**Background**

Press shops and line builders need a pneumatic gripper clamp to carry sheet panels from press to press. It goes on the end of a transfer arm, grips the panel's edge between two jaws and opens wide enough for the panel to leave sideways. We sell it from our automation catalogue, so it must fit customers' existing brackets, hoses and tips. We expect to make 800 a year.

**Goals**

- Carry 10 kg at 3 g in all, with serrated steel tips (friction 0.3 on each face).
- Open each jaw 70 degrees, in 0.25 s or less.
- Keep hold of the panel if the air fails.
- Grip sheet from 0.2 mm thinner to 1 mm thicker than the tips were made for, without adjustment.
- Run a million cycles between overhauls.
- Let the user replace whatever stray panels strike on the wide sides, with a hex key and the clamp still in its bracket.

**Constraints**

- Closed size at most 260 mm long, 140 mm across the jaws and 80 mm deep. Mass at most 2.5 kg.
- Supply: filtered air at 6 bar, at times 7, through two G1/8 ports. No electricity.
- Mounting: a split bracket on a 55 mm diameter, 22 mm long; or the rear face, with three M6 holes and a 4 mm dowel on a 43 x 37 mm rectangle.
- Tips: two M8 cap screws 30 mm apart on each jaw, with at least 55 mm between the mounting faces.
- Surroundings: oil mist, scale and sharp sheet edges.
- Manufacturing cost: about 220 euros.
- We are a small machine shop for pneumatic equipment. Tooling for bought-in shapes may cost 15,000 euros in all, and one fitter assembles with hand tools.

The designer's answer:

## What the panel asks of the jaws

At 3 g, 10 kg pulls with 10 × 9.81 × 3 = 294 N. Two faces at friction 0.3 need 294 / 0.6 = 490 N of clamping force. That must hold on the thickest sheet and with poor grease. The lock must also survive a lost supply, yet release on 6 bar.

## Holding without air

| Drive | Holds without air | Over 1.2 mm of sheet range |
|---|---|---|
| Toggle links | Only past dead centre | Dead centre fits one thickness; the rest must come from spring in the jaws |
| Plain links and a check valve | Until a seal leaks | Yes |
| Cam slot ending in a shallow wedge | By friction | Yes, along the wedge |

I choose the cam. The piston pulls a cross pin down a slot in each jaw to close, and pushes it up to open. With the arms parallel the pin is 48 mm below the pivot, and at 70 degrees it is 17 mm below: a 31 mm stroke. Another 8 mm of closing travel takes up play and spring.

The last 13 mm of slot slope 3.5° to the line through the pivot at parallel arms, and 3.0 to 3.9° over their length. Two frictions resist slip: the roller on its pin (8 / 11.9 = 0.67 of the friction coefficient) and the side guides (21.8 / 40.5 = 0.54). The wedge therefore locks above friction tan 3.9° / 1.21 = 0.056. I reckon with 0.085 when well greased. A 6° wedge would need 0.087 and could creep open.

The wedge turns each jaw 0.91°, which closes 0.91° × 66.5 mm × 2 = 2.1 mm at the tips. A 2° wedge would close 1.2 mm, leaving nothing for play and spring. I estimate those at 0.4 and 0.45 mm.

## Why a 40 mm bore

With a 12 mm rod, 6 bar pulls with 1,143 mm² × 0.6 = 686 N, or 343 N per jaw. On the thickest sheet the pin works 43 mm from the pivot:

- Friction 0.085: 343 / (0.068 + 0.103) × 43 / 66.5 = 1,300 N, less about 20 N of pivot friction.
- Friction 0.17: 343 / (0.068 + 0.206) × 43 / 66.5 = 810 N, less about 30 N.

A 32 mm bore gives about 470 N in the second case, short of 490 N.

At 7 bar and friction 0.056, parallel arms give 400 / (0.061 + 0.068) × 48 / 66.5 = 2,240 N. I set the design load at 2,500 N. At the deep end of the wedge the same sum reaches 2,800 N before seal friction, so the stresses must leave room for that.

## Two jaws in one fork

The jaws lie side by side in a 30 mm fork, so one casting serves both, turned half a turn. That saves a second wax tool. Each lobe is thinned to 8 mm so that the driver passes between them.

At 2,500 N each roller presses its flank with 2,500 × 66.5 / 48 = 3,460 N. The weakest section I find in the jaw runs through the lobe's 9.5 mm hole: 3,460 N × 34.5 mm / 980 mm³ = 120 MPa, and at the deep end 3,330 N × 42.5 mm / 980 mm³ = 144 MPa. Trebled at the hole's edge that is 430 MPa, below the 650 MPa yield of tempered 42CrMo4; fatigue is left to the endurance test. Contact pressure matters more. In normal use 2,090 N on 7.3 mm of roller gives 0.591 √(286 × 206,000 / 11.9) = 1,300 MPa, so the cam is hardened to 55 HRC and the wedge ground.

The jaws turn on a 10 mm hardened dowel without bushes. Its mean pressure is (3,460 + 2,500) / (10 × 13.8) = 43 MPa.

## Keeping side load off the rod

The two rollers push in opposite directions, 21.8 mm apart, and try to twist the pin about the cylinder's axis. A round rod cannot stop that. Flatted sliders in the fork walls do, each carrying 3,460 × 21.8 / 40.5 = 1,860 N. Over flats of 9.1 × 10.1 mm this is 20 MPa. A round roller there would press over 700 MPa into aluminium. The rod's hole is 12.2 mm, so it clears the rod.

## Ending the swing

If the piston stopped the jaws, every opening blow would pass through cam and rollers. Instead, a urethane pad on each jaw lands on the fork wall at 70 degrees, 27.3 mm below the pivot. The piston has 1.5 mm left before the cylinder head, and the jaw 7°, or 3.3 mm at the pad. I estimate 0.47 J per jaw and 2.2 mm of squeeze.

A 1.5 mm orifice behind each port sets the speed. Choked air leaves at about 0.8 × 1.77 mm² × 200 m/s = 283 cm³/s, so the piston moves at 225 to 250 mm/s.

## Materials and making

An aluminium body weighs about 194 cm³ × 2.7 = 0.52 kg. In steel it would add 1 kg and break the mass limit.

| Piece | Material | Process | What it asks of the shape |
|---|---|---|---|
| Body | 6061-T6 | Sawn, turned, milled, hard anodised | Bore from the rear, fork from the top |
| Jaw | 42CrMo4 | Investment cast, milled, hardened, ground | Stock on sliding faces and cam |
| Impact plate | C45 | Laser cut, hardened, blackened | Flat |
| Stop block | 6061-T6 | Sawn from an extruded section, milled | Teeth run straight through |
| Stop pad | TPU, 90 Shore A | Moulded onto the block | Cored from the back |
| Roller, slider | 100Cr6 | Turned, hardened, ground; slider flats milled | Plain sleeves |
| Jaw driver | 42CrMo4 | Milled, blackened | Three setups |
| Rod | 42CrMo4 | Turned, ground, chromed | Hollow for one screw |
| Piston, plug | 6061-T6 | Turned; plug anodised | Two turning setups |

Casting avoids milling 1,600 jaws a year from solid. Dowels, screws, seals and the spiral retaining ring are bought.

## Air, assembly and service

Two hoses reach the front face, and there are no cables. The lower port opens the jaws and the upper one closes them.

1. Push the rod seal in from the fork.
2. Join piston, seals and rod, and slide them in from the rear.
3. Set the driver on the rod and draw all three together with one M6 x 70 screw.
4. Fit the plug, its seal and the ring.
5. Lower the jaws in, then insert pivot pin and drive pin.
6. Push rollers and sliders in through the wall slots. The 11.9 mm roller passes a 12 mm slot.
7. Screw on the plates, which trap both pins, and then the stops.

For service, change one plate at a time, because the plates retain the pins.

## Check against the brief

| Target | Verdict |
|---|---|
| 10 kg at 3 g | Met by calculation for a straight pull: about 780 N against 490 N on the thickest sheet at friction 0.17. The tilting moment of an overhanging panel depends on the tips and is to be tested |
| 70 degrees each | Met: the slot gives 70° at 31 mm of stroke, and the piston can go to 32.5 mm |
| Opening in 0.25 s | To be tested; 39 mm / 250 mm/s = 0.16 s |
| Hold without air | To be tested under vibration; locks above friction 0.056 |
| Sheet −0.2 to +1 mm | To be tested; estimated −0.3 to +1.5 mm |
| A million cycles | To be tested |
| Struck parts replaceable | Met: three screws per plate, clear of the bracket |
| 260 × 140 × 80 mm | Met: 234 × 120 × 69 mm |
| 2.5 kg | Met by estimate: 2.1 kg |
| Ports, bracket, rear face | Met. The neck is 22 + 2 × 1 = 24 mm between its shoulders, so that existing brackets fit as they are. With 22 mm there, a full 22 mm bracket would need its inner edges bevelled, to clear the neck's 1 mm fillets. The body is 51 mm deep, so the neck is flat front and back and the bracket grips its two sides |
| M8 tips, 55 mm between faces | Met: 63 mm |
| 220 euros, 15,000 euros of tooling | Not costed; one jaw casting, standard dowels and bar stock serve them. Quotes for the parts, wax tool, pad mould and extrusion die are needed before release |
| Hand-tool assembly | Met: dowels of at most 8.015 and 10.015 mm slip into 8.04 and 10.04 mm, and the ring is wound in |
| Oil mist, scale, sharp edges | Not shown. The rod seal has a wiper and the plates cover the guide slots, but the fork is open at its sides; the endurance test must include oil and scale |

Weak spots, all still open:

- **Grease.** With the arms parallel, release after a greased lock takes 2 × 2,090 × (1.21 × friction − 0.061). That is 504 N at friction 0.15, but 757 N at 0.2, and the piston gives 754 N. A cam that loses its grease while locked sticks shut. After a 7 bar lock at the deep end each roller carries 400 / (0.052 + 0.103) = 2,580 N, and release at friction 0.15 takes 2 × 2,580 × (0.182 − 0.052) = 670 N, before seal friction. Rollers and sliders come out through the wall slots for fresh grease, one plate at a time and with the clamp in its bracket; the endurance test must show how often they need it for such a lock to open on 6 bar.
- **Over-thick sheet.** Beyond the wedge the jaws grip but do not lock. If the air then fails the panel drops, so the catalogue and the type label give the brief's +1 mm as the limit. Buyers must be asked whether thicker sheet can reach the clamp; no answer is in yet.
- **Fork wall.** Only 2 mm of metal lies between each guide slot and the pivot hole. Its stress at 7 bar must be worked out before release.
- **Pads.** After 0.5 mm of squeeze they also touch the impact plate's edge, where they may wear. That edge must be rounded, which isn't in the model yet.

A sure release on 6 bar is still missed: it needs the greasing interval, which the endurance test has to give and the model that follows doesn't have. That holds up sales, because without it a cam may jam.

design.py (build123d, millimetres) builds the pieces and their assembly, and ends with product, the parts list, where each made piece names the folder of its shop programs. Its other words: bodies: what moves as one, the first standing still; joins: how the copies of a body hold; joints: a tree, each at 0 in the pose drawn; flexible: thin and springy; stops: copies that meet at the end of a range; followers: pushed along until they touch; order: each copy with the way it comes from, and how far; show: about six seconds of the product at work; pushed: stays until it is moved on; bends: pressed aside as the other moves; yearly: how many are made in a year; spec: the ratings, loads, sizes and flows of such a product; drives: what moves each axis; tools: tool points with their payload.

FILE: design.py
"""Pneumatic sheet-metal clamp, 40 mm bore, two jaws that open 70 degrees each.

The piston pulls one cross pin down the cam slots of both jaws to close them, and pushes it up to open them.
The last 13 mm of each slot are a ground wedge of 3 to 4 degrees, which keeps the jaws shut without air.
The arms are parallel in the middle of that wedge and can close half a degree further, which takes up play and spring:
tooling made to the parallel arms grips and locks on sheet from 0.3 mm thinner to 1.5 mm thicker than it was made for.
The opening swing ends on two urethane pads, before the piston meets the cylinder head.
"""
from math import acos, asin, atan2, cos, degrees, pi, radians, sin, sqrt, tan

from build123d import *


# ---- Body
BODY_W, BODY_D, BODY_H = 57, 51, 160
BODY_EDGE_R = 0.5
FOOT_H = 23
NECK_D, NECK_TOP, NECK_FILLET = 55, 47, 1  # seat of a split mounting bracket, 22 long between the fillets
FORK_GAP, FORK_FLOOR, FORK_FILLET = 30, 69.5, 3.5
NOSE_START, NOSE_ANGLE, NOSE_R = 143, 30, 10
PIVOT_Z = 143.5
PLATE_SCREW_X, PLATE_SCREW_Z, PLATE_SCREW_PITCH = 18.5, 138, 26
PORT_X = 19
PORT_ZS = (11, 57)  # the lower port opens the jaws, the upper one closes them
PORT_D, PORT_PITCH, PORT_DRILL = 9.728, 0.907, 8.8  # G1/8, ISO 228
PORT_THREAD, PORT_DEPTH = 8.8, 10.2  # the 7.4 of full thread that ISO 16030 asks, and the tap's lead
PASSAGE_D, PASSAGE_X, PASSAGE_ZS, PASSAGE_DEPTH = 1.5, 16.5, (9.1, 59), 16  # orifices that hold the piston to 250 mm/s
MOUNT_X, MOUNT_Y, MOUNT_THREAD, MOUNT_DEPTH = 21.5, 18.5, 12, 15  # three M6 holes in the rear face
DOWEL_D, DOWEL_DEPTH = 4, 4  # clocks a rear bracket
LEAD_IN = 0.5
EDGE_BREAK = 0.3
M6, M6_DRILL, M6_CLEAR = 6, 5, 6.6

# ---- Cylinder
BORE, STROKE = 40, 31  # from parallel arms to full opening
LOCK_TRAVEL = 8  # of the piston beyond parallel arms, to the plug
OVERTRAVEL = 1.5  # of the piston beyond full opening, while the pads give
BORE_RELIEF_D, BORE_RELIEF_TOP = 41, 10.2  # the lower orifice opens here, clear of the piston seal as that goes in
BORE_LEAD_L = 1.5  # leads the piston seal in
PLUG_SEAT_D, PLUG_SEAT_TOP = 42, 8
PLUG_PLAY = 0.2  # end room of the plug under the seat's shoulder, so that the ring always finds its groove
RING_Z, RING_T, RING_WALL, RING_GROOVE_D, RING_GROOVE_W = 1.9, 1.7, 3.25, 44.5, 1.85  # DIN 472 groove for a 42 bore
PLUG_SEAL_Z, PLUG_SEAL_CORD, PLUG_GROOVE_D, PLUG_GROOVE_W = 5.8, 1.5, 44.3, 2.1
PLUG_D, PLUG_SPIGOT_D, PLUG_BOSS_D, PLUG_RECESS, PLUG_TOP = 41.9, 32, 20, 0.4, 9.5
PLUG_PULL_THREAD, PLUG_PULL_DEPTH = 6, 7.6  # M6 hole for drawing the plug out
PISTON_H, PISTON_D = 10, 39.85
PISTON_STEP_D, PISTON_STEP_H = 20, 1.5  # lets the air reach the rod side
PISTON_SEAL_BORE, PISTON_SEAL_CORD = 34.5, 3
PISTON_GROOVE_D, PISTON_GROOVE_Z, PISTON_GROOVE_W = 34.6, 2.5, 4  # squeezes the ring by 10 %
ROD_SIZE, ROD_D, ROD_SEAT = 12, 11.94, 3  # f8 with its chrome
ROD_BORE = 12.2  # clears the rod: the sliders take all side load
ROD_SPIGOT_BORE, ROD_SPIGOT_D, ROD_SPIGOT_H, ROD_BEVEL = 8, 7.92, 1.5, 1.2
ROD_SEAL_OD, ROD_SEAL_H, ROD_SEAL_LIP, ROD_GROOVE_W = 16.5, 3.2, 0.3, 3.6
WIPER_BORE, WIPER_H = 14, 1.5  # the rod seal's outer lip ends level with the fork's floor
SEAT_SEAL_CORD, SEAT_GLAND = 1, 1.4  # a three-cornered gland between piston, rod end and screw shuts both chambers off from the hollow rod
SHANK_BORE, SHANK_BORE_L = 6.2, 6  # close round the screw on both sides of that gland
PISTON_SCREW_L, PISTON_SCREW_HEAD, PISTON_SCREW_SUNK = 70, 13.44, 0.2  # ISO 10642 M6
FULL_STROKE = LOCK_TRAVEL + STROKE + OVERTRAVEL
PISTON_Z = PLUG_TOP + LOCK_TRAVEL
BORE_TOP = PLUG_TOP + PISTON_H + FULL_STROKE
ROD_GROOVE_Z = FORK_FLOOR - WIPER_H - ROD_GROOVE_W
PLUG_Z = RING_Z + RING_T

# ---- Cam drive, greased on assembly
OPENING, OVERSWING = 70, 7  # the pads land, and may give so much further
CAM_CLOSED = 48  # from the pivot to the drive pin when the arms are parallel
CAM_OPEN = CAM_CLOSED - STROKE
CAM_W, LOCK_OVERRUN = 12, 0.5
LOCK_ANGLE, LOCK_LEG, LOCK_BEND_R = 3.5, 5, 14  # the wedge's slope at parallel arms, and its run from there to the bend
SWING_ANGLE, SWING_OVERRUN, SWING_BEND_R = 17, 9, 22  # the slot's slope at full opening, and the degrees of its bend beyond
PIVOT_PIN_D, DRIVE_PIN_D, PIN_L = 10, 8, 50  # ISO 8734, m6
PIVOT_BORE, DRIVE_BORE = 10.04, 8.04  # running fits on the dowels
PIVOT_SEAT = 10.06  # in the fork walls, with room for the anodising
ROLLER_D, ROLLER_L = 11.9, 7.9
SLIDER_D, SLIDER_FLATS, SLIDER_L = 15, 11.92, 10.2
GUIDE_W, GUIDE_R, GUIDE_OVERRUN = 12, 3.5, 1  # the sliders' flats stay clear of the slot's round corners
DRIVER_W, DRIVER_T, DRIVER_DROP = 14, 13.4, 16.5
DRIVER_SEAT, DRIVER_THREAD, DRIVER_DEPTH = 1.7, 10.2, 11.7
OVERCLOSE = round(degrees(LOCK_TRAVEL * tan(radians(LOCK_ANGLE)) / (CAM_CLOSED + LOCK_TRAVEL)), 1)  # of each jaw beyond parallel
DRIVE_Z = PIVOT_Z - CAM_CLOSED
GUIDE_L = FULL_STROKE + SLIDER_D + 2 * GUIDE_OVERRUN
ROD_Z = PISTON_Z + PISTON_H - ROD_SEAT
ROD_L = DRIVE_Z - DRIVER_DROP - ROD_Z

# ---- Jaw: x runs outward from the pivot, y along the arm, and the outer face lies at z = 0
JAW_PLAY = 0.1
JAW_FACE = FORK_GAP / 2 - JAW_PLAY
ARM_IN, ARM_OUT, ARM_END = 31.5, 60, 90.5
SEAT_T, ARM_T, LOBE_T = 17.5, 16, 8
HUB_T = JAW_FACE - JAW_PLAY
HUB_R, THROAT_R = 15, 16
BOSS_R, BOSS_BLEND_R = 7.8, 4.5
LOBE_R, LOBE_START = 92, 17.5
TAIL_Y = 54  # from the pivot to the centre of the lobe's round end
RELIEF_EDGE, RELIEF_RADII = [(37, 6.5), (49.5, -5), (70, 0)], (20, 6)
LOBE_HOLE, LOBE_HOLE_D = (44, -13.5), 9.5
TARGET_HOLE, TARGET_D, TARGET_DEPTH = (22.5, -27.5), 5, 2
TOOL_Y, TOOL_PITCH = 66.5, 30
TOOL_HOLE_D, TOOL_CBORE_D, TOOL_CBORE_DEPTH = 10, 13.5, 7.5  # for ISO 4762 M8 screws
POCKET_L, POCKET_W, POCKET_R, POCKET_DEPTH, POCKET_BEVEL = 21.5, 15, 6.5, 11, 0.5
GROOVE_W, GROOVE_DEPTH, GROOVE_RUN = 5, 2.5, 24
SPARE_SEATS = [((48.6, 31.3), -9, 12), ((47.8, 9.2), -43, 12.5)]  # for other stops than the one fitted: hole, slope, run to the round end
THREAD_RELIEF_D = 6.2  # lets the tap pass the walls of a groove
BLIND_THREAD, BLIND_DEPTH = 11, 13  # the upper spare hole stops short of the outer groove
STEP_BELOW, JAW_FILLET, SEAT_BEVEL_ANGLE = 4, 1, 30
SEAT_BEVEL = (SEAT_T - ARM_T) / tan(radians(SEAT_BEVEL_ANGLE))

# ---- Stop: its screw is the origin, the pad lies toward -y, and the back at z = 0
STOP_TILT = 90 - OPENING
STOP_ALONG, STOP_OUT = 27.3, 51
STOP_W, STOP_T, STOP_FOOT, STOP_CROWN = 22.4, 12.7, 10.5, 15.3
RIB_W, RIB_H = 4.94, 2.3
CROWN_TEETH, CROWN_PITCH, CROWN_TOOTH = 5, 4.4, (4, 1.3)
BOND_TEETH, BOND_PITCH, BOND_TOOTH = 7, 3, (2, 1)
TOOTH_R = 0.4
STOP_CBORE_D, STOP_CBORE_DEPTH = 11, 6
PAD_SQUEEZE = 0.1
PAD_CORE_D, PAD_CORE_PITCH, PAD_CORE_DEPTH = 4, 8, 8.5  # two blind holes in the back even out the walls
PAD_FACE = STOP_OUT - BODY_W / 2 + PAD_SQUEEZE  # lands on the edge of the fork wall at full opening
STOP_AT = Vector(STOP_ALONG, STOP_OUT).rotate(Axis.Z, -STOP_TILT)

# ---- Impact plate: its top edge lies at y = 0
PLATE_W, PLATE_T, PLATE_TOP_R = 56, 3, 17
PLATE_SHOULDER, PLATE_POINT, PLATE_SHOULDER_R, PLATE_POINT_R = 72.5, 110, 10, 8
PLATE_TRAVEL = 46  # the plates can be set 10 higher before the pads are in their way

LABEL_L, LABEL_W, LABEL_T, LABEL_R, LABEL_Z = 40, 14, 0.15, 1.2, 58

PRESSURE, TOP_PRESSURE = 0.6, 0.7  # MPa
CLOSING_AREA = pi / 4 * (BORE**2 - ROD_SIZE**2)
GRIP = 2500
SWING_TORQUE = 2400  # N mm on each jaw at the least, anywhere in the swing

ON_BASE = (Align.CENTER, Align.CENTER, Align.MIN)
PLATE_SCREWS = [(-PLATE_SCREW_X, PLATE_SCREW_Z), (-PLATE_SCREW_X, PLATE_SCREW_Z - PLATE_SCREW_PITCH), (PLATE_SCREW_X, PLATE_SCREW_Z)]
MOUNT_HOLES = [(-MOUNT_X, -MOUNT_Y), (-MOUNT_X, MOUNT_Y), (MOUNT_X, MOUNT_Y)]
DOWEL_HOLE = (MOUNT_X, -MOUNT_Y)
TOOL_YS = (TOOL_Y - TOOL_PITCH / 2, TOOL_Y + TOOL_PITCH / 2)
POCKET_AT = ((ARM_IN + ARM_OUT) / 2, TOOL_Y)
STOP_SEAT = ((STOP_AT.X, STOP_AT.Y), 180 - STOP_TILT, STOP_W / 2 + 1)
BLIND_HOLE, THROUGH_HOLES = SPARE_SEATS[0][0], [STOP_SEAT[0], SPARE_SEATS[1][0]]


def polar(length, angle):
    return Vector(length * cos(radians(angle)), length * sin(radians(angle)))


def half_section(points):
    """The (radius, z) outline of a round piece."""
    with BuildSketch(Plane.XZ) as section:
        Polygon(*points, align=None)
    return section.sketch


def corner_at(sketch, point):
    return sketch.vertices().sort_by_distance(point)[0]


# ---------------------------------------------------------------- body
def body_side():
    """The body seen along its pins."""
    half, lean = BODY_W / 2, (BODY_H - NOSE_START) * tan(radians(NOSE_ANGLE))
    with BuildSketch() as side:
        Polygon((-half, 0), (half, 0), (half, NOSE_START), (half - lean, BODY_H), (lean - half, BODY_H), (-half, NOSE_START), align=None)
        fillet(side.vertices().group_by(Axis.Y)[-1], NOSE_R)
    return side.sketch


def fork_gap():
    """The room between the fork walls, with a lead-in for the jaws."""
    half, mouth = FORK_GAP / 2, BODY_H - LEAD_IN
    with BuildSketch() as gap:
        Polygon((-half, FORK_FLOOR), (half, FORK_FLOOR), (half, mouth), (half + 2 * LEAD_IN, mouth + 2 * LEAD_IN),
                (-half - 2 * LEAD_IN, mouth + 2 * LEAD_IN), (-half, mouth), align=None)
        fillet(gap.vertices().group_by(Axis.Y)[0], FORK_FILLET)
    return gap.sketch


def guide_slot():
    with BuildSketch() as slot:
        with Locations((0, DRIVE_Z - LOCK_TRAVEL + FULL_STROKE / 2)):
            RectangleRounded(GUIDE_W, GUIDE_L, GUIDE_R)
    return slot.sketch


def cylinder_bore():
    """Plug seat, relief, bore and the rod's hole, without their grooves."""
    seat, relief, bore, rod = PLUG_SEAT_D / 2, BORE_RELIEF_D / 2, BORE / 2, ROD_BORE / 2
    return [(seat + LEAD_IN, 0), (seat, LEAD_IN), (seat, PLUG_SEAT_TOP), (relief, PLUG_SEAT_TOP), (relief, BORE_RELIEF_TOP),
            (bore, BORE_RELIEF_TOP + BORE_LEAD_L), (bore, BORE_TOP), (rod + LEAD_IN, BORE_TOP), (rod, BORE_TOP + LEAD_IN), (rod, FORK_FLOOR)]


BODY_GROOVES = [(RING_GROOVE_D, RING_Z, RING_GROOVE_W), (PLUG_GROOVE_D, PLUG_SEAL_Z - PLUG_GROOVE_W / 2, PLUG_GROOVE_W),
                (ROD_SEAL_OD, ROD_GROOVE_Z, ROD_GROOVE_W), (WIPER_BORE, FORK_FLOOR - WIPER_H, WIPER_H)]


def make_body():
    front = Plane.XZ.offset(BODY_D / 2)
    with BuildPart() as body:
        with BuildSketch():
            RectangleRounded(BODY_W, BODY_D, BODY_EDGE_R)
        extrude(amount=BODY_H)
        extrude(Plane.XZ * body_side(), BODY_D, both=True, mode=Mode.INTERSECT)
        with BuildSketch(Plane.XZ) as neck:
            with Locations((NECK_D / 2, FOOT_H)):
                Rectangle(BODY_W, NECK_TOP - FOOT_H, align=Align.MIN)
            fillet(neck.vertices().group_by(Axis.X)[0], NECK_FILLET)
        revolve(axis=Axis.Z, mode=Mode.SUBTRACT)
        extrude(Plane.YZ * fork_gap(), BODY_W, both=True, mode=Mode.SUBTRACT)

        # Cylinder
        revolve(half_section([(0, 0), *cylinder_bore(), (0, FORK_FLOOR)]), Axis.Z, mode=Mode.SUBTRACT)
        for diameter, z, width in BODY_GROOVES:
            with Locations((0, 0, z)):
                Cylinder(diameter / 2, width, align=ON_BASE, mode=Mode.SUBTRACT)

        # Fork walls
        extrude(Plane.XZ * guide_slot(), BODY_D, both=True, mode=Mode.SUBTRACT)
        mouths = [wire for face in body.faces().filter_by(Axis.Y) if abs(face.center().Y) > BODY_D / 2 - 1 for wire in face.inner_wires()]
        chamfer([edge for wire in mouths for edge in wire.edges()], EDGE_BREAK)
        for way in (-1, 1):
            wall = Plane((0, way * BODY_D / 2, 0), x_dir=(-way, 0, 0), z_dir=(0, way, 0))
            with Locations(wall):
                with Locations((0, PIVOT_Z)):
                    CounterSinkHole(PIVOT_SEAT / 2, PIVOT_SEAT / 2 + LEAD_IN, BODY_D / 2, 90)
                with Locations(*[(-way * x, z) for x, z in PLATE_SCREWS]):
                    CounterSinkHole(M6 / 2, M6 / 2 + EDGE_BREAK, BODY_D / 2, 90)

        # Air ports
        with Locations(front):
            with Locations(*[(PORT_X, z) for z in PORT_ZS]):
                CounterSinkHole(PORT_D / 2, PORT_D / 2 + EDGE_BREAK, PORT_THREAD, 90)
                Hole(PORT_DRILL / 2, PORT_DEPTH)
            with Locations(*[(PASSAGE_X, z) for z in PASSAGE_ZS]):
                Hole(PASSAGE_D / 2, PASSAGE_DEPTH)

        # Rear mounting face
        with Locations(*[Plane((x, y, 0), z_dir=(0, 0, -1)) for x, y in MOUNT_HOLES]):
            CounterSinkHole(M6 / 2, M6 / 2 + LEAD_IN, MOUNT_THREAD, 90)
            Hole(M6_DRILL / 2, MOUNT_DEPTH)
        with Locations(Plane((*DOWEL_HOLE, 0), z_dir=(0, 0, -1))):
            CounterSinkHole(DOWEL_D / 2, DOWEL_D / 2 + LEAD_IN, DOWEL_DEPTH, 90)
    return body.part


# ---------------------------------------------------------------- jaw
def jaw_outline():
    centre, tail = Vector(ARM_OUT - LOBE_R, LOBE_START), Vector(0, -TAIL_Y)
    tail_r = LOBE_R - (tail - centre).length
    tail_start = centre + (tail - centre).normalized() * LOBE_R
    back = 180 + degrees(asin((HUB_R - tail_r) / TAIL_Y))
    with BuildSketch() as outline:
        with BuildLine():
            Polyline((ARM_IN, HUB_R + THROAT_R), (ARM_IN, ARM_END), (ARM_OUT, ARM_END), (ARM_OUT, LOBE_START))
            RadiusArc((ARM_OUT, LOBE_START), tail_start, LOBE_R)
            RadiusArc(tail_start, tail + polar(tail_r, back), tail_r)
            Line(tail + polar(tail_r, back), polar(HUB_R, back))
            RadiusArc(polar(HUB_R, back), (0, HUB_R), HUB_R)
            Line((0, HUB_R), (ARM_IN - THROAT_R, HUB_R))
            RadiusArc((ARM_IN - THROAT_R, HUB_R), (ARM_IN, HUB_R + THROAT_R), -THROAT_R)
        make_face()
    return outline.sketch


def cam_path():
    """Centre line of the cam slot: the locking wedge in the tail, a bend to the ramp, and the bend round the pivot."""
    closed, lock = Vector(0, -CAM_CLOSED), polar(1, 90 - LOCK_ANGLE)
    wedge_end = closed + lock * LOCK_LEG
    lock_centre = wedge_end + polar(LOCK_BEND_R, -LOCK_ANGLE)
    swing_centre = polar(CAM_OPEN, OPENING - 90) - polar(SWING_BEND_R, SWING_ANGLE)
    span = swing_centre - lock_centre
    across = degrees(atan2(span.Y, span.X) + acos((LOCK_BEND_R + SWING_BEND_R) / span.length))  # the ramp touches both bends
    ramp = lock_centre + polar(LOCK_BEND_R, across), swing_centre - polar(SWING_BEND_R, across)
    with BuildLine() as path:
        Line(closed - lock * (LOCK_TRAVEL + LOCK_OVERRUN), wedge_end)
        RadiusArc(wedge_end, ramp[0], LOCK_BEND_R)
        Line(*ramp)
        RadiusArc(ramp[1], swing_centre + polar(SWING_BEND_R, SWING_ANGLE + SWING_OVERRUN), -SWING_BEND_R)
    return path.wire()


def cam_pose(point):
    """The stroke and the jaws' angle at which the rollers stand at a point of the cam path."""
    stroke = round(min(max(CAM_CLOSED - point.length, -LOCK_TRAVEL), STROKE), 2)
    angle = round(min(max(degrees(atan2(point.X, -point.Y)), -OVERCLOSE), OPENING), 2)
    return {"stroke": stroke, "right jaw": angle, "left jaw": angle}


def cam_slot(stock=0):
    with BuildSketch() as slot:
        SlotArc(cam_path(), CAM_W - 2 * stock)
    return slot.sketch


def lobe_relief():
    """Where the jaw is thinned so that the driver and the rod pass between the two lobes."""
    top, (right, _), left, low = RELIEF_EDGE[0][1], RELIEF_EDGE[-1], -2 * HUB_R, -1.5 * TAIL_Y
    with BuildSketch() as relief:
        Polygon((left, top), (left, low), (right, low), *RELIEF_EDGE[::-1], align=None)
        Circle(BOSS_R, mode=Mode.SUBTRACT)
        fillet([corner_at(relief, (side * BOSS_R, top)) for side in (-1, 1)], BOSS_BLEND_R)
        for corner, radius in zip(RELIEF_EDGE, RELIEF_RADII):
            fillet(corner_at(relief, corner), radius)
    return relief.sketch


def stop_groove(hole, slope, run):
    """Open at one edge of the jaw, and round at its other end."""
    with BuildSketch() as groove:
        with Locations(Vector(hole) + polar((GROOVE_RUN - run) / 2, slope)):
            SlotCenterToCenter(GROOVE_RUN + run, GROOVE_W, rotation=slope)
    return groove.sketch


def recess(outline, floor):
    """What is taken from the inner side down to a floor, with a fillet round that floor."""
    with BuildPart() as room:
        extrude(Pos(Z=floor) * outline, SEAT_T, dir=(0, 0, -1))
        fillet(room.edges().group_by(Axis.Z)[-1], JAW_FILLET)
    return room.part


def jaw_casting(stock=0):
    """The jaw's cast form, with stock on the faces that slide and in the cam slot."""
    hole, slope, _ = SPARE_SEATS[0]
    step = Pos(Vector(hole) + polar(STEP_BELOW, slope - 90)) * Rot(Z=slope)
    with BuildSketch() as arm:
        with Locations(step):
            Rectangle(2 * ARM_OUT, ARM_END, align=(Align.CENTER, Align.MIN))
    with BuildSketch() as hub:
        with Locations((ARM_IN, 0)):
            Rectangle(ARM_OUT, 2 * ARM_END, align=(Align.MAX, Align.CENTER))
    with BuildSketch() as pocket:
        with Locations(POCKET_AT):
            RectangleRounded(POCKET_L, POCKET_W, POCKET_R)
    with BuildPart() as casting:
        extrude(Pos(Z=stock) * jaw_outline(), SEAT_T + stock, dir=(0, 0, -1))
        with BuildSketch(Plane.XZ):
            Polygon((ARM_IN, -ARM_T), (ARM_IN + SEAT_BEVEL, -SEAT_T), (0, -SEAT_T), (0, -ARM_T), align=None)
        extrude(amount=ARM_END, both=True, mode=Mode.SUBTRACT)
        for outline, floor in ((arm.sketch, -ARM_T), (hub.sketch, -HUB_T - stock), (lobe_relief(), -LOBE_T - stock), (pocket.sketch, POCKET_DEPTH - ARM_T)):
            add(recess(outline, floor), mode=Mode.SUBTRACT)
        arm_face = casting.faces().filter_by(Axis.Z).filter_by_position(Axis.Z, -ARM_T - 0.1, -ARM_T + 0.1).sort_by(SortBy.AREA)[-1]
        chamfer(arm_face.inner_wires()[0].edges(), POCKET_BEVEL)
        extrude(cam_slot(stock), SEAT_T, both=True, mode=Mode.SUBTRACT)
        with Locations(LOBE_HOLE):
            Hole(LOBE_HOLE_D / 2, SEAT_T)
    return casting.part


def make_jaw():
    with BuildPart() as jaw:
        add(jaw_casting())

        # Cam and pivot
        slot_mouth = jaw.faces().sort_by(Axis.Z)[-1].inner_wires().sort_by(SortBy.LENGTH)[-1]
        chamfer(slot_mouth.edges(), EDGE_BREAK)
        for face in (Plane.XY, Plane((0, 0, -HUB_T), z_dir=(0, 0, -1))):
            with Locations(face):
                CounterSinkHole(PIVOT_BORE / 2, PIVOT_BORE / 2 + LEAD_IN, HUB_T, 90)
        with Locations((*TARGET_HOLE, -LOBE_T)):
            Cylinder(TARGET_D / 2, TARGET_DEPTH, align=ON_BASE, mode=Mode.SUBTRACT)

        # Stop seats: one outside for the fitted stop, two spare ones inside
        for seat, floor, way in ((STOP_SEAT, -GROOVE_DEPTH, 1), (SPARE_SEATS[0], GROOVE_DEPTH - ARM_T, -1), (SPARE_SEATS[1], GROOVE_DEPTH - SEAT_T, -1)):
            with BuildSketch(Plane.XY.offset(floor)):
                add(stop_groove(*seat))
                with Locations(seat[0]):
                    Circle(THREAD_RELIEF_D / 2)
            extrude(amount=way * SEAT_T, mode=Mode.SUBTRACT)
        with Locations(*THROUGH_HOLES):
            Hole(M6 / 2, SEAT_T)
        with Locations((*BLIND_HOLE, -ARM_T)):
            Cylinder(M6 / 2, BLIND_THREAD, align=ON_BASE, mode=Mode.SUBTRACT)
            Cylinder(M6_DRILL / 2, BLIND_DEPTH, align=ON_BASE, mode=Mode.SUBTRACT)

        # Holes for the user's tooling
        with Locations(Plane.YZ.offset(ARM_OUT)), Locations(*[(y, -ARM_T / 2) for y in TOOL_YS]):
            CounterBoreHole(TOOL_HOLE_D / 2, TOOL_CBORE_D / 2, TOOL_CBORE_DEPTH, ARM_OUT - ARM_IN)
        narrow_faces = jaw.faces().filter_by(Axis.X).sort_by(SortBy.AREA)[-2:]
        chamfer([edge for face in narrow_faces for wire in face.inner_wires() for edge in wire.edges()], EDGE_BREAK)
    return jaw.part


# ---------------------------------------------------------------- stop
def stop_profile():
    """The extruded section: a toothed foot that keys the pad, and a slanted, toothed crown."""
    half, rise = STOP_W / 2, STOP_W / 2 * tan(radians(STOP_TILT))
    rows = [(Pos(0, -STOP_FOOT), BOND_TEETH, BOND_PITCH, BOND_TOOTH), (Pos(0, STOP_CROWN) * Rot(Z=180 + STOP_TILT), CROWN_TEETH, CROWN_PITCH, CROWN_TOOTH)]
    with BuildSketch() as profile:
        Polygon((-half, -STOP_FOOT), (half, -STOP_FOOT), (half, STOP_CROWN + rise), (-half, STOP_CROWN - rise), align=None)
        for edge, count, pitch, (width, depth) in rows:
            with Locations(edge), GridLocations(pitch, 0, count, 1):
                Polygon((0, depth), (-width / 2, 0), (0, -depth), (width / 2, 0), align=None, mode=Mode.SUBTRACT)
        fillet([v for v in profile.vertices() if abs(v.X) < half - 0.01 or v.Y > 0], TOOTH_R)
    return profile.sketch


def make_stop_block():
    with BuildPart() as block:
        extrude(stop_profile(), STOP_T, dir=(0, 0, 1))
        Box(STOP_W, RIB_W, RIB_H, align=(Align.CENTER, Align.CENTER, Align.MAX))
        chamfer(block.edges().filter_by(Axis.X).group_by(Axis.Z)[0], EDGE_BREAK)
        with Locations((0, 0, STOP_T)):
            CounterBoreHole(M6_CLEAR / 2, STOP_CBORE_D / 2, STOP_CBORE_DEPTH)
    return block.part


def make_stop_pad():
    with BuildPart() as pad:
        with BuildSketch():
            with Locations((0, -PAD_FACE)):
                Rectangle(STOP_W, PAD_FACE - STOP_FOOT + 2 * BOND_TOOTH[1], align=(Align.CENTER, Align.MIN))
            add(stop_profile(), mode=Mode.SUBTRACT)
        extrude(amount=STOP_T)
        with Locations((0, -(PAD_FACE + STOP_FOOT) / 2)), GridLocations(PAD_CORE_PITCH, 0, 2, 1):
            Cone(PAD_CORE_D / 2, PAD_CORE_D / 2 - PAD_CORE_DEPTH * tan(radians(1)), PAD_CORE_DEPTH, align=ON_BASE, mode=Mode.SUBTRACT)
    return pad.part


# ---------------------------------------------------------------- impact plate
def make_impact_plate():
    half = PLATE_W / 2
    with BuildPart() as plate:
        with BuildSketch() as shield:
            Polygon((half, 0), (-half, 0), (-half, -PLATE_SHOULDER), (0, -PLATE_POINT), (half, -PLATE_SHOULDER), align=None)
            fillet([corner_at(shield, (x, 0)) for x in (-half, half)], PLATE_TOP_R)
            fillet([corner_at(shield, (x, -PLATE_SHOULDER)) for x in (-half, half)], PLATE_SHOULDER_R)
            fillet(corner_at(shield, (0, -PLATE_POINT)), PLATE_POINT_R)
            with Locations((0, PLATE_SCREW_Z - BODY_H - PLATE_TRAVEL / 2)), GridLocations(2 * PLATE_SCREW_X, 0, 2, 1):
                SlotCenterToCenter(PLATE_TRAVEL, M6_CLEAR, rotation=90, mode=Mode.SUBTRACT)
        extrude(amount=PLATE_T)
    return plate.part


# ---------------------------------------------------------------- piston group
def piston_seat():
    """The rod's seat, and the gland in its floor."""
    seat, gland, hole, floor = ROD_SIZE / 2, M6 / 2 + SEAT_GLAND, SHANK_BORE / 2, PISTON_H - ROD_SEAT
    return [(seat + EDGE_BREAK, PISTON_H), (seat, PISTON_H - EDGE_BREAK), (seat, floor), (gland, floor), (hole, floor - gland + hole)]


def make_piston():
    rim, step, shoulder = PISTON_D / 2, PISTON_STEP_D / 2, PISTON_H - PISTON_STEP_H
    with BuildPart() as piston:
        revolve(half_section([(SHANK_BORE / 2, 0), (rim - EDGE_BREAK, 0), (rim, EDGE_BREAK), (rim, shoulder - EDGE_BREAK), (rim - EDGE_BREAK, shoulder),
                              (step, shoulder), (step, PISTON_H), *piston_seat()]), Axis.Z)
        with BuildSketch(Plane.XZ):
            with Locations((PISTON_GROOVE_D / 2, PISTON_GROOVE_Z)):
                Rectangle(PISTON_SEAL_CORD, PISTON_GROOVE_W, align=Align.MIN)
        revolve(axis=Axis.Z, mode=Mode.SUBTRACT)
        with Locations(Plane.XY.reverse()):
            CounterSinkHole(SHANK_BORE / 2, PISTON_SCREW_HEAD / 2 + PISTON_SCREW_SUNK, PISTON_H, 90)
    return piston.part


def rod_outline():
    """From the piston's end to the spigot; the 20 degree bevel leads the rod through its seal."""
    r, spigot, top = ROD_D / 2, ROD_SPIGOT_D / 2, ROD_L + ROD_SPIGOT_H
    return [(r - EDGE_BREAK, 0), (r, EDGE_BREAK), (r, ROD_L - ROD_BEVEL), (r - ROD_BEVEL * tan(radians(20)), ROD_L),
            (spigot, ROD_L), (spigot, top - EDGE_BREAK), (spigot - EDGE_BREAK, top)]


def make_rod():
    with BuildPart() as rod:
        revolve(half_section([(SHANK_BORE / 2, 0), *rod_outline(), (SHANK_BORE / 2, ROD_L + ROD_SPIGOT_H)]), Axis.Z)
        with Locations((0, 0, SHANK_BORE_L)):
            Cylinder(M6_CLEAR / 2, ROD_L, align=ON_BASE, mode=Mode.SUBTRACT)
    return rod.part


def driver_outline():
    with BuildSketch() as outline:
        Rectangle(DRIVER_W, DRIVER_DROP, align=(Align.CENTER, Align.MAX))
        Circle(DRIVER_W / 2)
    return outline.sketch


def make_jaw_driver():
    with BuildPart() as driver:
        extrude(Plane.XZ * driver_outline(), DRIVER_T / 2, both=True)
        for side in (-1, 1):
            with Locations(Plane((0, side * DRIVER_T / 2, 0), z_dir=(0, side, 0))):
                CounterSinkHole(DRIVE_BORE / 2, DRIVE_BORE / 2 + EDGE_BREAK, DRIVER_T, 90)
        with Locations(Plane((0, 0, -DRIVER_DROP), z_dir=(0, 0, -1))):
            CounterSinkHole(ROD_SPIGOT_BORE / 2, ROD_SPIGOT_BORE / 2 + EDGE_BREAK, DRIVER_SEAT, 90)
            Hole(M6 / 2, DRIVER_THREAD)
            Hole(M6_DRILL / 2, DRIVER_DEPTH)
    return driver.part


def plug_outline():
    """From the outer face to the boss on which the piston stops."""
    spigot, rim, boss, top = PLUG_SPIGOT_D / 2, PLUG_D / 2, PLUG_BOSS_D / 2, PLUG_SEAT_TOP - PLUG_PLAY
    return [(spigot - LEAD_IN, PLUG_RECESS), (spigot, PLUG_RECESS + LEAD_IN), (spigot, PLUG_Z), (rim, PLUG_Z), (rim, top - 2 * LEAD_IN),
            (rim - LEAD_IN, top), (boss, top), (boss, PLUG_TOP - LEAD_IN), (boss - LEAD_IN, PLUG_TOP)]


def make_plug():
    with BuildPart() as plug:
        revolve(half_section([(0, PLUG_RECESS), *plug_outline(), (0, PLUG_TOP)]), Axis.Z)
        with Locations((0, 0, PLUG_RECESS)):
            Cylinder(M6 / 2, PLUG_PULL_THREAD, align=ON_BASE, mode=Mode.SUBTRACT)
            Cylinder(M6_DRILL / 2, PLUG_PULL_DEPTH, align=ON_BASE, mode=Mode.SUBTRACT)
    return plug.part


# ---------------------------------------------------------------- rollers and sliders
def sleeve(diameter, length):
    with BuildPart() as part:
        Cylinder(diameter / 2, length, align=ON_BASE)
        Hole(DRIVE_BORE / 2)
        chamfer(part.edges().filter_by(GeomType.CIRCLE), EDGE_BREAK)
    return part.part


def make_roller():
    return sleeve(ROLLER_D, ROLLER_L)


def make_slider():
    with BuildPart() as slider:
        add(sleeve(SLIDER_D, SLIDER_L))
        Box(SLIDER_FLATS, 2 * SLIDER_D, SLIDER_L, align=ON_BASE, mode=Mode.INTERSECT)
    return slider.part


# ---------------------------------------------------------------- bought parts
def dowel(diameter):
    """ISO 8734; the end with the 15 degree lead lies at z = 0."""
    r, lead = diameter / 2, diameter / 5
    with BuildPart() as pin:
        revolve(half_section([(0, 0), (r - lead * tan(radians(15)), 0), (r, lead), (r, PIN_L), (0, PIN_L)]), Axis.Z)
        fillet(pin.edges().sort_by(Axis.Z)[-1], 0.08 * diameter)
    return pin.part


def make_pivot_pin():
    return dowel(PIVOT_PIN_D)


def make_drive_pin():
    return dowel(DRIVE_PIN_D)


def cap_screw(length):
    """ISO 4762 M6."""
    with BuildPart() as screw:
        Cylinder(5, 6, align=ON_BASE)
        Cylinder(M6 / 2, length, align=(Align.CENTER, Align.CENTER, Align.MAX))
        ends = screw.edges().filter_by(GeomType.CIRCLE).sort_by(Axis.Z)
        chamfer([ends[0], ends[-1]], 0.6)
        with BuildSketch(Plane.XY.offset(6)):
            RegularPolygon(2.5, 6, major_radius=False)
        extrude(amount=-3.3, mode=Mode.SUBTRACT)
    return screw.part


def make_plate_screw():
    return cap_screw(12)


def make_stop_screw():
    return cap_screw(20)


def make_piston_screw():
    head, r = PISTON_SCREW_HEAD / 2, M6 / 2
    with BuildPart() as screw:
        revolve(half_section([(0, 0), (0, -PISTON_SCREW_L), (r - 0.6, -PISTON_SCREW_L), (r, 0.6 - PISTON_SCREW_L), (r, r - head), (head, 0)]), Axis.Z)
        with BuildSketch():
            RegularPolygon(2, 6, major_radius=False)
        extrude(amount=-2.6, mode=Mode.SUBTRACT)
    return screw.part


def o_ring(bore, cord):
    with BuildPart() as ring:
        Torus((bore + cord) / 2, cord / 2)
    return ring.part


def make_piston_seal():
    return o_ring(PISTON_SEAL_BORE, PISTON_SEAL_CORD)


def make_seat_seal():
    return o_ring(M6, SEAT_SEAL_CORD)


def make_plug_seal():
    return o_ring(PLUG_SEAT_D, PLUG_SEAL_CORD)


def make_rod_seal():
    """A U-cup with its heel at z = 0, its lips toward the air at -z and its wiper toward the fork, all in their free shape."""
    inner, outer, h = ROD_SIZE / 2, ROD_SEAL_OD / 2, ROD_SEAL_H
    half = [(0.2, 0), (0.1, -0.5 * h), (-ROD_SEAL_LIP, -0.85 * h), (0.3, -h), (0.7, -h), (1, -0.45 * h)]
    wiper = [(inner + 0.9, 0), (inner + 0.3, WIPER_H), (inner - ROD_SEAL_LIP, WIPER_H)]
    with BuildPart() as seal:
        revolve(half_section([*[(inner + r, z) for r, z in half], *[(outer - r, z) for r, z in half[::-1]], *wiper]), Axis.Z)
    return seal.part


def make_retaining_ring():
    """Two turns of flat wire, with the joggle that leads from one to the other."""
    wire, joggle, turn = 0.48 * RING_T, 8, 330
    with BuildSketch(Plane.XZ) as section:
        with Locations((RING_GROOVE_D / 2, 0)):
            Rectangle(RING_WALL, wire, align=(Align.MAX, Align.MIN))
    lower, upper = Rot(Z=-joggle) * section.sketch, Pos(Z=RING_T - wire) * Rot(Z=joggle) * section.sketch
    with BuildPart() as ring:
        loft([lower, upper])
        revolve(lower, -Axis.Z, turn)
        revolve(upper, Axis.Z, turn)
    return ring.part


def make_label():
    with BuildPart() as label:
        with BuildSketch():
            RectangleRounded(LABEL_L, LABEL_W, LABEL_R)
        extrude(amount=LABEL_T)
    return label.part


if __name__ == "__main__":
    jaw, block, pad, stop_screw = make_jaw(), make_stop_block(), make_stop_pad(), make_stop_screw()
    plate, plate_screw, roller, slider = make_impact_plate(), make_plate_screw(), make_roller(), make_slider()
    sides = [Rot(Z=0), Rot(Z=180)]
    facing = Rot(X=90)
    jaws = [side * Pos(0, -JAW_FACE, PIVOT_Z) * facing for side in sides]
    stops = [place * Pos(STOP_AT) * Rot(Z=-STOP_TILT) for place in jaws]
    assembly = Compound(children=[
        Pos() * make_body(),  # Body-1
        *[place * jaw for place in jaws],  # Jaw
        *[place * block for place in stops],  # Stop block
        *[place * pad for place in stops],  # Stop pad
        *[place * Pos(Z=STOP_T - STOP_CBORE_DEPTH) * stop_screw for place in stops],  # Stop screw
        *[side * Pos(0, -BODY_D / 2, BODY_H) * facing * plate for side in sides],  # Impact plate
        *[Pos(x, way * (BODY_D / 2 + PLATE_T), z) * Rot(X=-90 * way) * plate_screw for way in (-1, 1) for x, z in PLATE_SCREWS],  # Plate screw
        Pos(0, PIN_L / 2, PIVOT_Z) * facing * make_pivot_pin(),  # Pivot pin-1
        Pos(0, PIN_L / 2, DRIVE_Z) * facing * make_drive_pin(),  # Drive pin-1
        *[side * Pos(0, LOBE_T - JAW_FACE, DRIVE_Z) * facing * roller for side in sides],  # Roller
        *[side * Pos(0, -FORK_GAP / 2 - JAW_PLAY, DRIVE_Z) * facing * slider for side in sides],  # Slider
        Pos(Z=DRIVE_Z) * make_jaw_driver(),  # Jaw driver-1
        Pos(Z=ROD_Z) * make_rod(),  # Rod-1
        Pos(Z=PISTON_Z) * make_piston(),  # Piston-1
        Pos(Z=PISTON_Z + PISTON_SCREW_SUNK) * Rot(X=180) * make_piston_screw(),  # Piston screw-1
        Pos(Z=PISTON_Z + PISTON_GROOVE_Z + PISTON_GROOVE_W / 2) * make_piston_seal(),  # Piston seal-1
        Pos(Z=ROD_Z - SEAT_GLAND / 4) * make_seat_seal(),  # Seat seal-1
        Pos(Z=ROD_GROOVE_Z + ROD_GROOVE_W) * make_rod_seal(),  # Rod seal-1
        Pos(Z=PLUG_SEAL_Z) * make_plug_seal(),  # Plug seal-1
        Pos() * make_plug(),  # Plug-1
        Pos(Z=RING_Z) * make_retaining_ring(),  # Retaining ring-1
        Pos(-BODY_W / 2, 0, LABEL_Z) * Rot(Z=-90) * facing * make_label(),  # Label-1
    ])


TOOL_OFFSET = JAW_FACE - ARM_T / 2
SLIDER_Y = (FORK_GAP + BODY_D) / 4
SLIDER_ROCK = round(degrees((GUIDE_W - SLIDER_FLATS) / sqrt(SLIDER_D**2 - SLIDER_FLATS**2)), 1)  # until its flats meet the guide slot
CYCLE_SECONDS, CAM_STEPS = 6, 30
CAM_POSES = [cam_pose(cam_path() @ (step / CAM_STEPS)) for step in range(CAM_STEPS + 1)]
SHOW_POSES = [pose for pose in CAM_POSES if pose["stroke"] > 0] + CAM_POSES[-2::-1]
FRONT, BACK, BELOW, ABOVE = [0, -1, 0], [0, 1, 0], [0, 0, -1], [0, 0, 1]

product = {
    "name": "Pneumatic sheet-metal clamp, 40 mm bore, two jaws opening 70 degrees",
    "yearly": 800,
    "pieces": {
        "Body": {"folder": "body", "material": "aluminium 6061-T6", "finish": "#55545a anodised aluminium"},
        "Jaw": {"folder": "jaw", "material": "alloy steel 42CrMo4", "finish": "blackened steel"},
        "Impact plate": {"folder": "impact_plate", "material": "steel C45", "finish": "blackened steel"},
        "Stop block": {"folder": "stop_block", "material": "aluminium 6061-T6", "finish": "#c4c6ca anodised aluminium"},
        "Stop pad": {"folder": "stop_pad", "material": "TPU", "finish": "#d6dc28 rubber"},  # urethane, 90 Shore A
        "Roller": {"folder": "roller", "material": "bearing steel 100Cr6", "finish": "steel"},
        "Slider": {"folder": "slider", "material": "bearing steel 100Cr6", "finish": "steel"},
        "Jaw driver": {"folder": "jaw_driver", "material": "alloy steel 42CrMo4", "finish": "blackened steel"},
        "Rod": {"folder": "rod", "material": "alloy steel 42CrMo4", "finish": "chrome"},
        "Piston": {"folder": "piston", "material": "aluminium 6061-T6", "finish": "aluminium"},
        "Plug": {"folder": "plug", "material": "aluminium 6061-T6", "finish": "#c4c6ca anodised aluminium"},
        "Pivot pin": {"bought": f"hardened dowel pin {PIVOT_PIN_D} m6 x {PIN_L}, steel, ISO 8734", "material": "hardened steel, 60 HRC", "finish": "ground steel", "grams": 30.7},
        "Drive pin": {"bought": f"hardened dowel pin {DRIVE_PIN_D} m6 x {PIN_L}, steel, ISO 8734", "material": "hardened steel, 60 HRC", "finish": "ground steel", "grams": 19.7},
        "Plate screw": {"bought": "ISO4762 M6x12", "finish": "blackened steel"},  # 9.6 N m, with threadlocker
        "Stop screw": {"bought": "ISO4762 M6x20", "finish": "blackened steel"},  # 6 N m, with threadlocker
        "Piston screw": {"bought": f"ISO10642 M6x{PISTON_SCREW_L}", "finish": "blackened steel"},  # 9.6 N m, with threadlocker
        "Piston seal": {"bought": f"ORING {PISTON_SEAL_BORE}x{PISTON_SEAL_CORD}", "material": "rubber NBR", "finish": "black rubber"},
        "Seat seal": {"bought": f"ORING {M6}x{SEAT_SEAL_CORD}", "material": "rubber NBR", "finish": "black rubber"},  # on the screw's plain shank
        "Plug seal": {"bought": f"ORING {PLUG_SEAT_D}x{PLUG_SEAL_CORD}", "material": "rubber NBR", "finish": "black rubber"},
        "Rod seal": {"bought": f"pneumatic rod seal with wiper lip {ROD_SIZE} x {ROD_SEAL_OD} x {ROD_SEAL_H + WIPER_H:g}, polyurethane u-cup, 16 bar",
                     "material": "polyurethane rubber 90 shore a", "finish": "blue rubber", "grams": 0.4},
        "Retaining ring": {"bought": "spiral retaining ring 42 x 1.7 for a DIN 472 groove 44.5 x 1.85", "material": "spring steel", "finish": "steel", "grams": 5, "flexible": True},
        "Label": {"bought": "self-adhesive polyester type label 40 x 14, printed with the sheet limit of +1 mm", "material": "PET", "finish": "white plastic", "grams": 0.1},
    },
    "bodies": {
        "body": ["Body-1"],
        "piston": ["Piston-1", "Piston seal-1", "Seat seal-1", "Piston screw-1", "Rod-1", "Jaw driver-1", "Drive pin-1"],
        "front slider": ["Slider-1"],
        "back slider": ["Slider-2"],
        "right roller": ["Roller-1"],
        "left roller": ["Roller-2"],
        "right jaw": ["Jaw-1", "Stop block-1", "Stop pad-1", "Stop screw-1"],
        "left jaw": ["Jaw-2", "Stop block-2", "Stop pad-2", "Stop screw-2"],
    },
    "joins": [
        ["Stop pad-1", "Stop block-1", "overmould"],
        ["Stop pad-2", "Stop block-2", "overmould"],
        ["Label-1", "Body-1", "glue"],
    ],
    "joints": [
        {"name": "stroke", "type": "slide", "on": "body", "moves": "piston", "at": [0, 0, DRIVE_Z], "axis": ABOVE, "range": [-LOCK_TRAVEL, STROKE + OVERTRAVEL]},
        {"name": "right jaw", "type": "hinge", "on": "body", "moves": "right jaw", "at": [0, -JAW_FACE / 2, PIVOT_Z], "axis": BACK, "range": [-OVERCLOSE, OPENING + OVERSWING]},
        {"name": "left jaw", "type": "hinge", "on": "body", "moves": "left jaw", "at": [0, JAW_FACE / 2, PIVOT_Z], "axis": FRONT, "range": [-OVERCLOSE, OPENING + OVERSWING]},
        {"name": "right roller", "type": "hinge", "on": "piston", "moves": "right roller", "at": [0, LOBE_T / 2 - JAW_FACE, DRIVE_Z], "axis": BACK},
        {"name": "left roller", "type": "hinge", "on": "piston", "moves": "left roller", "at": [0, JAW_FACE - LOBE_T / 2, DRIVE_Z], "axis": FRONT},
        {"name": "front slider", "type": "hinge", "on": "piston", "moves": "front slider", "at": [0, -SLIDER_Y, DRIVE_Z], "axis": BACK, "range": [-SLIDER_ROCK, SLIDER_ROCK]},
        {"name": "back slider", "type": "hinge", "on": "piston", "moves": "back slider", "at": [0, SLIDER_Y, DRIVE_Z], "axis": FRONT, "range": [-SLIDER_ROCK, SLIDER_ROCK]},
    ],
    # Each roller is shut in its slot with 0.1 of play, and drives the jaw both ways.
    "followers": [
        {"joint": "right jaw", "between": ["Jaw-1", "Roller-1"], "pushed": True},
        {"joint": "left jaw", "between": ["Jaw-2", "Roller-2"], "pushed": True},
    ],
    "stops": [
        {"joint": "stroke", "at": -LOCK_TRAVEL, "between": ["Piston-1", "Plug-1"]},
        {"joint": "stroke", "at": STROKE + OVERTRAVEL, "between": ["Piston-1", "Body-1"]},
        {"joint": "right jaw", "at": OPENING, "between": ["Stop pad-1", "Body-1"]},
        {"joint": "left jaw", "at": OPENING, "between": ["Stop pad-2", "Body-1"]},
    ],
    "bends": [["Stop pad-1", "Body-1"], ["Stop pad-2", "Body-1"], ["Stop pad-1", "Impact plate-1"], ["Stop pad-2", "Impact plate-2"]],
    "drives": [{"joint": "stroke", "by": ["Body-1", "Piston-1"], "rated": round(PRESSURE * CLOSING_AREA), "peak": round(TOP_PRESSURE * CLOSING_AREA), "speed": 250}],
    "tools": [{"on": "Jaw-1", "at": [ARM_IN, -TOOL_OFFSET, PIVOT_Z + TOOL_Y], "payload_kg": 10}],
    "order": [
        {"put": ["Body-1"]},
        {"put": ["Rod seal-1"], "from": ABOVE, "travel": 100},  # pushed into its groove from the open fork, with a mandrel
        {"group": "piston", "steps": [
            {"put": ["Piston-1"]},
            {"put": ["Piston seal-1"], "from": BELOW, "travel": 12},  # stretched over the rim
            {"put": ["Seat seal-1"], "from": ABOVE, "travel": 10},
            {"put": ["Rod-1"], "from": ABOVE, "travel": 10},
        ]},
        {"put": ["@piston"], "from": BELOW, "travel": 90},
        {"put": ["Jaw driver-1"], "from": ABOVE, "travel": 95},
        {"put": ["Piston screw-1"], "from": BELOW, "travel": 95},
        {"put": ["Plug seal-1"], "from": BELOW, "travel": 12},
        {"put": ["Plug-1"], "from": BELOW, "travel": 15},
        {"put": ["Retaining ring-1"], "from": BELOW, "travel": 8},  # wound in turn by turn
        {"put": ["Jaw-1"], "from": ABOVE, "travel": 90},
        {"put": ["Jaw-2"], "from": ABOVE, "travel": 90},
        {"put": ["Pivot pin-1"], "from": FRONT, "travel": 55},
        {"put": ["Drive pin-1"], "from": FRONT, "travel": 55},
        {"put": ["Roller-1"], "from": FRONT, "travel": 25},
        {"put": ["Slider-1"], "from": FRONT, "travel": 15},
        {"put": ["Impact plate-1"], "from": FRONT, "travel": 15},
        {"put": ["Plate screw-1", "Plate screw-2", "Plate screw-3"], "from": FRONT, "travel": 15},
        {"put": ["Roller-2"], "from": BACK, "travel": 25},
        {"put": ["Slider-2"], "from": BACK, "travel": 15},
        {"put": ["Impact plate-2"], "from": BACK, "travel": 15},
        {"put": ["Plate screw-4", "Plate screw-5", "Plate screw-6"], "from": BACK, "travel": 15},
        {"group": "right stop", "steps": [{"put": ["Stop block-1"]}, {"put": ["Stop pad-1"], "from": FRONT, "travel": 15}]},
        {"put": ["@right stop"], "from": FRONT, "travel": 20},
        {"put": ["Stop screw-1"], "from": FRONT, "travel": 30},
        {"group": "left stop", "steps": [{"put": ["Stop block-2"]}, {"put": ["Stop pad-2"], "from": BACK, "travel": 15}]},
        {"put": ["@left stop"], "from": BACK, "travel": 20},
        {"put": ["Stop screw-2"], "from": BACK, "travel": 30},
        {"put": ["Label-1"], "from": [-1, 0, 0], "travel": 10},
    ],
    "show": [{"move": pose, "seconds": CYCLE_SECONDS / len(SHOW_POSES), "steady": True} for pose in SHOW_POSES],
    "spec": {
        "grams": 2100,
        "size": [2 * ARM_OUT, None, PIVOT_Z + ARM_END],
        "mates": [["Body-1", "G1/8"], ["Body-1", "M6"]],
        "work": [{"drive": "stroke", "by": "fluid", "out": "right jaw", "travel": OPENING - 1, "newtons": SWING_TORQUE, "rated": round(PRESSURE * CLOSING_AREA)}],
        "loads": [
            {"in": "Body-1", "bar": 10 * TOP_PRESSURE},
            {"on": "Jaw-1", "newtons": GRIP, "way": [1, 0, 0], "at": [ARM_IN, -TOOL_OFFSET, PIVOT_Z + TOOL_Y]},
            {"on": "Jaw-2", "newtons": GRIP, "way": [-1, 0, 0], "at": [-ARM_IN, TOOL_OFFSET, PIVOT_Z + TOOL_Y]},
        ],
        "flows": [
            {"of": "air", "bar": 10 * PRESSURE, "in": [PORT_X, 2 - BODY_D / 2, port], "out": [-PASSAGE_X, 0, chamber], "bore": 1}
            for port, chamber in zip(PORT_ZS, (PISTON_Z - 1, BORE_TOP - 1))
        ],
    },
}
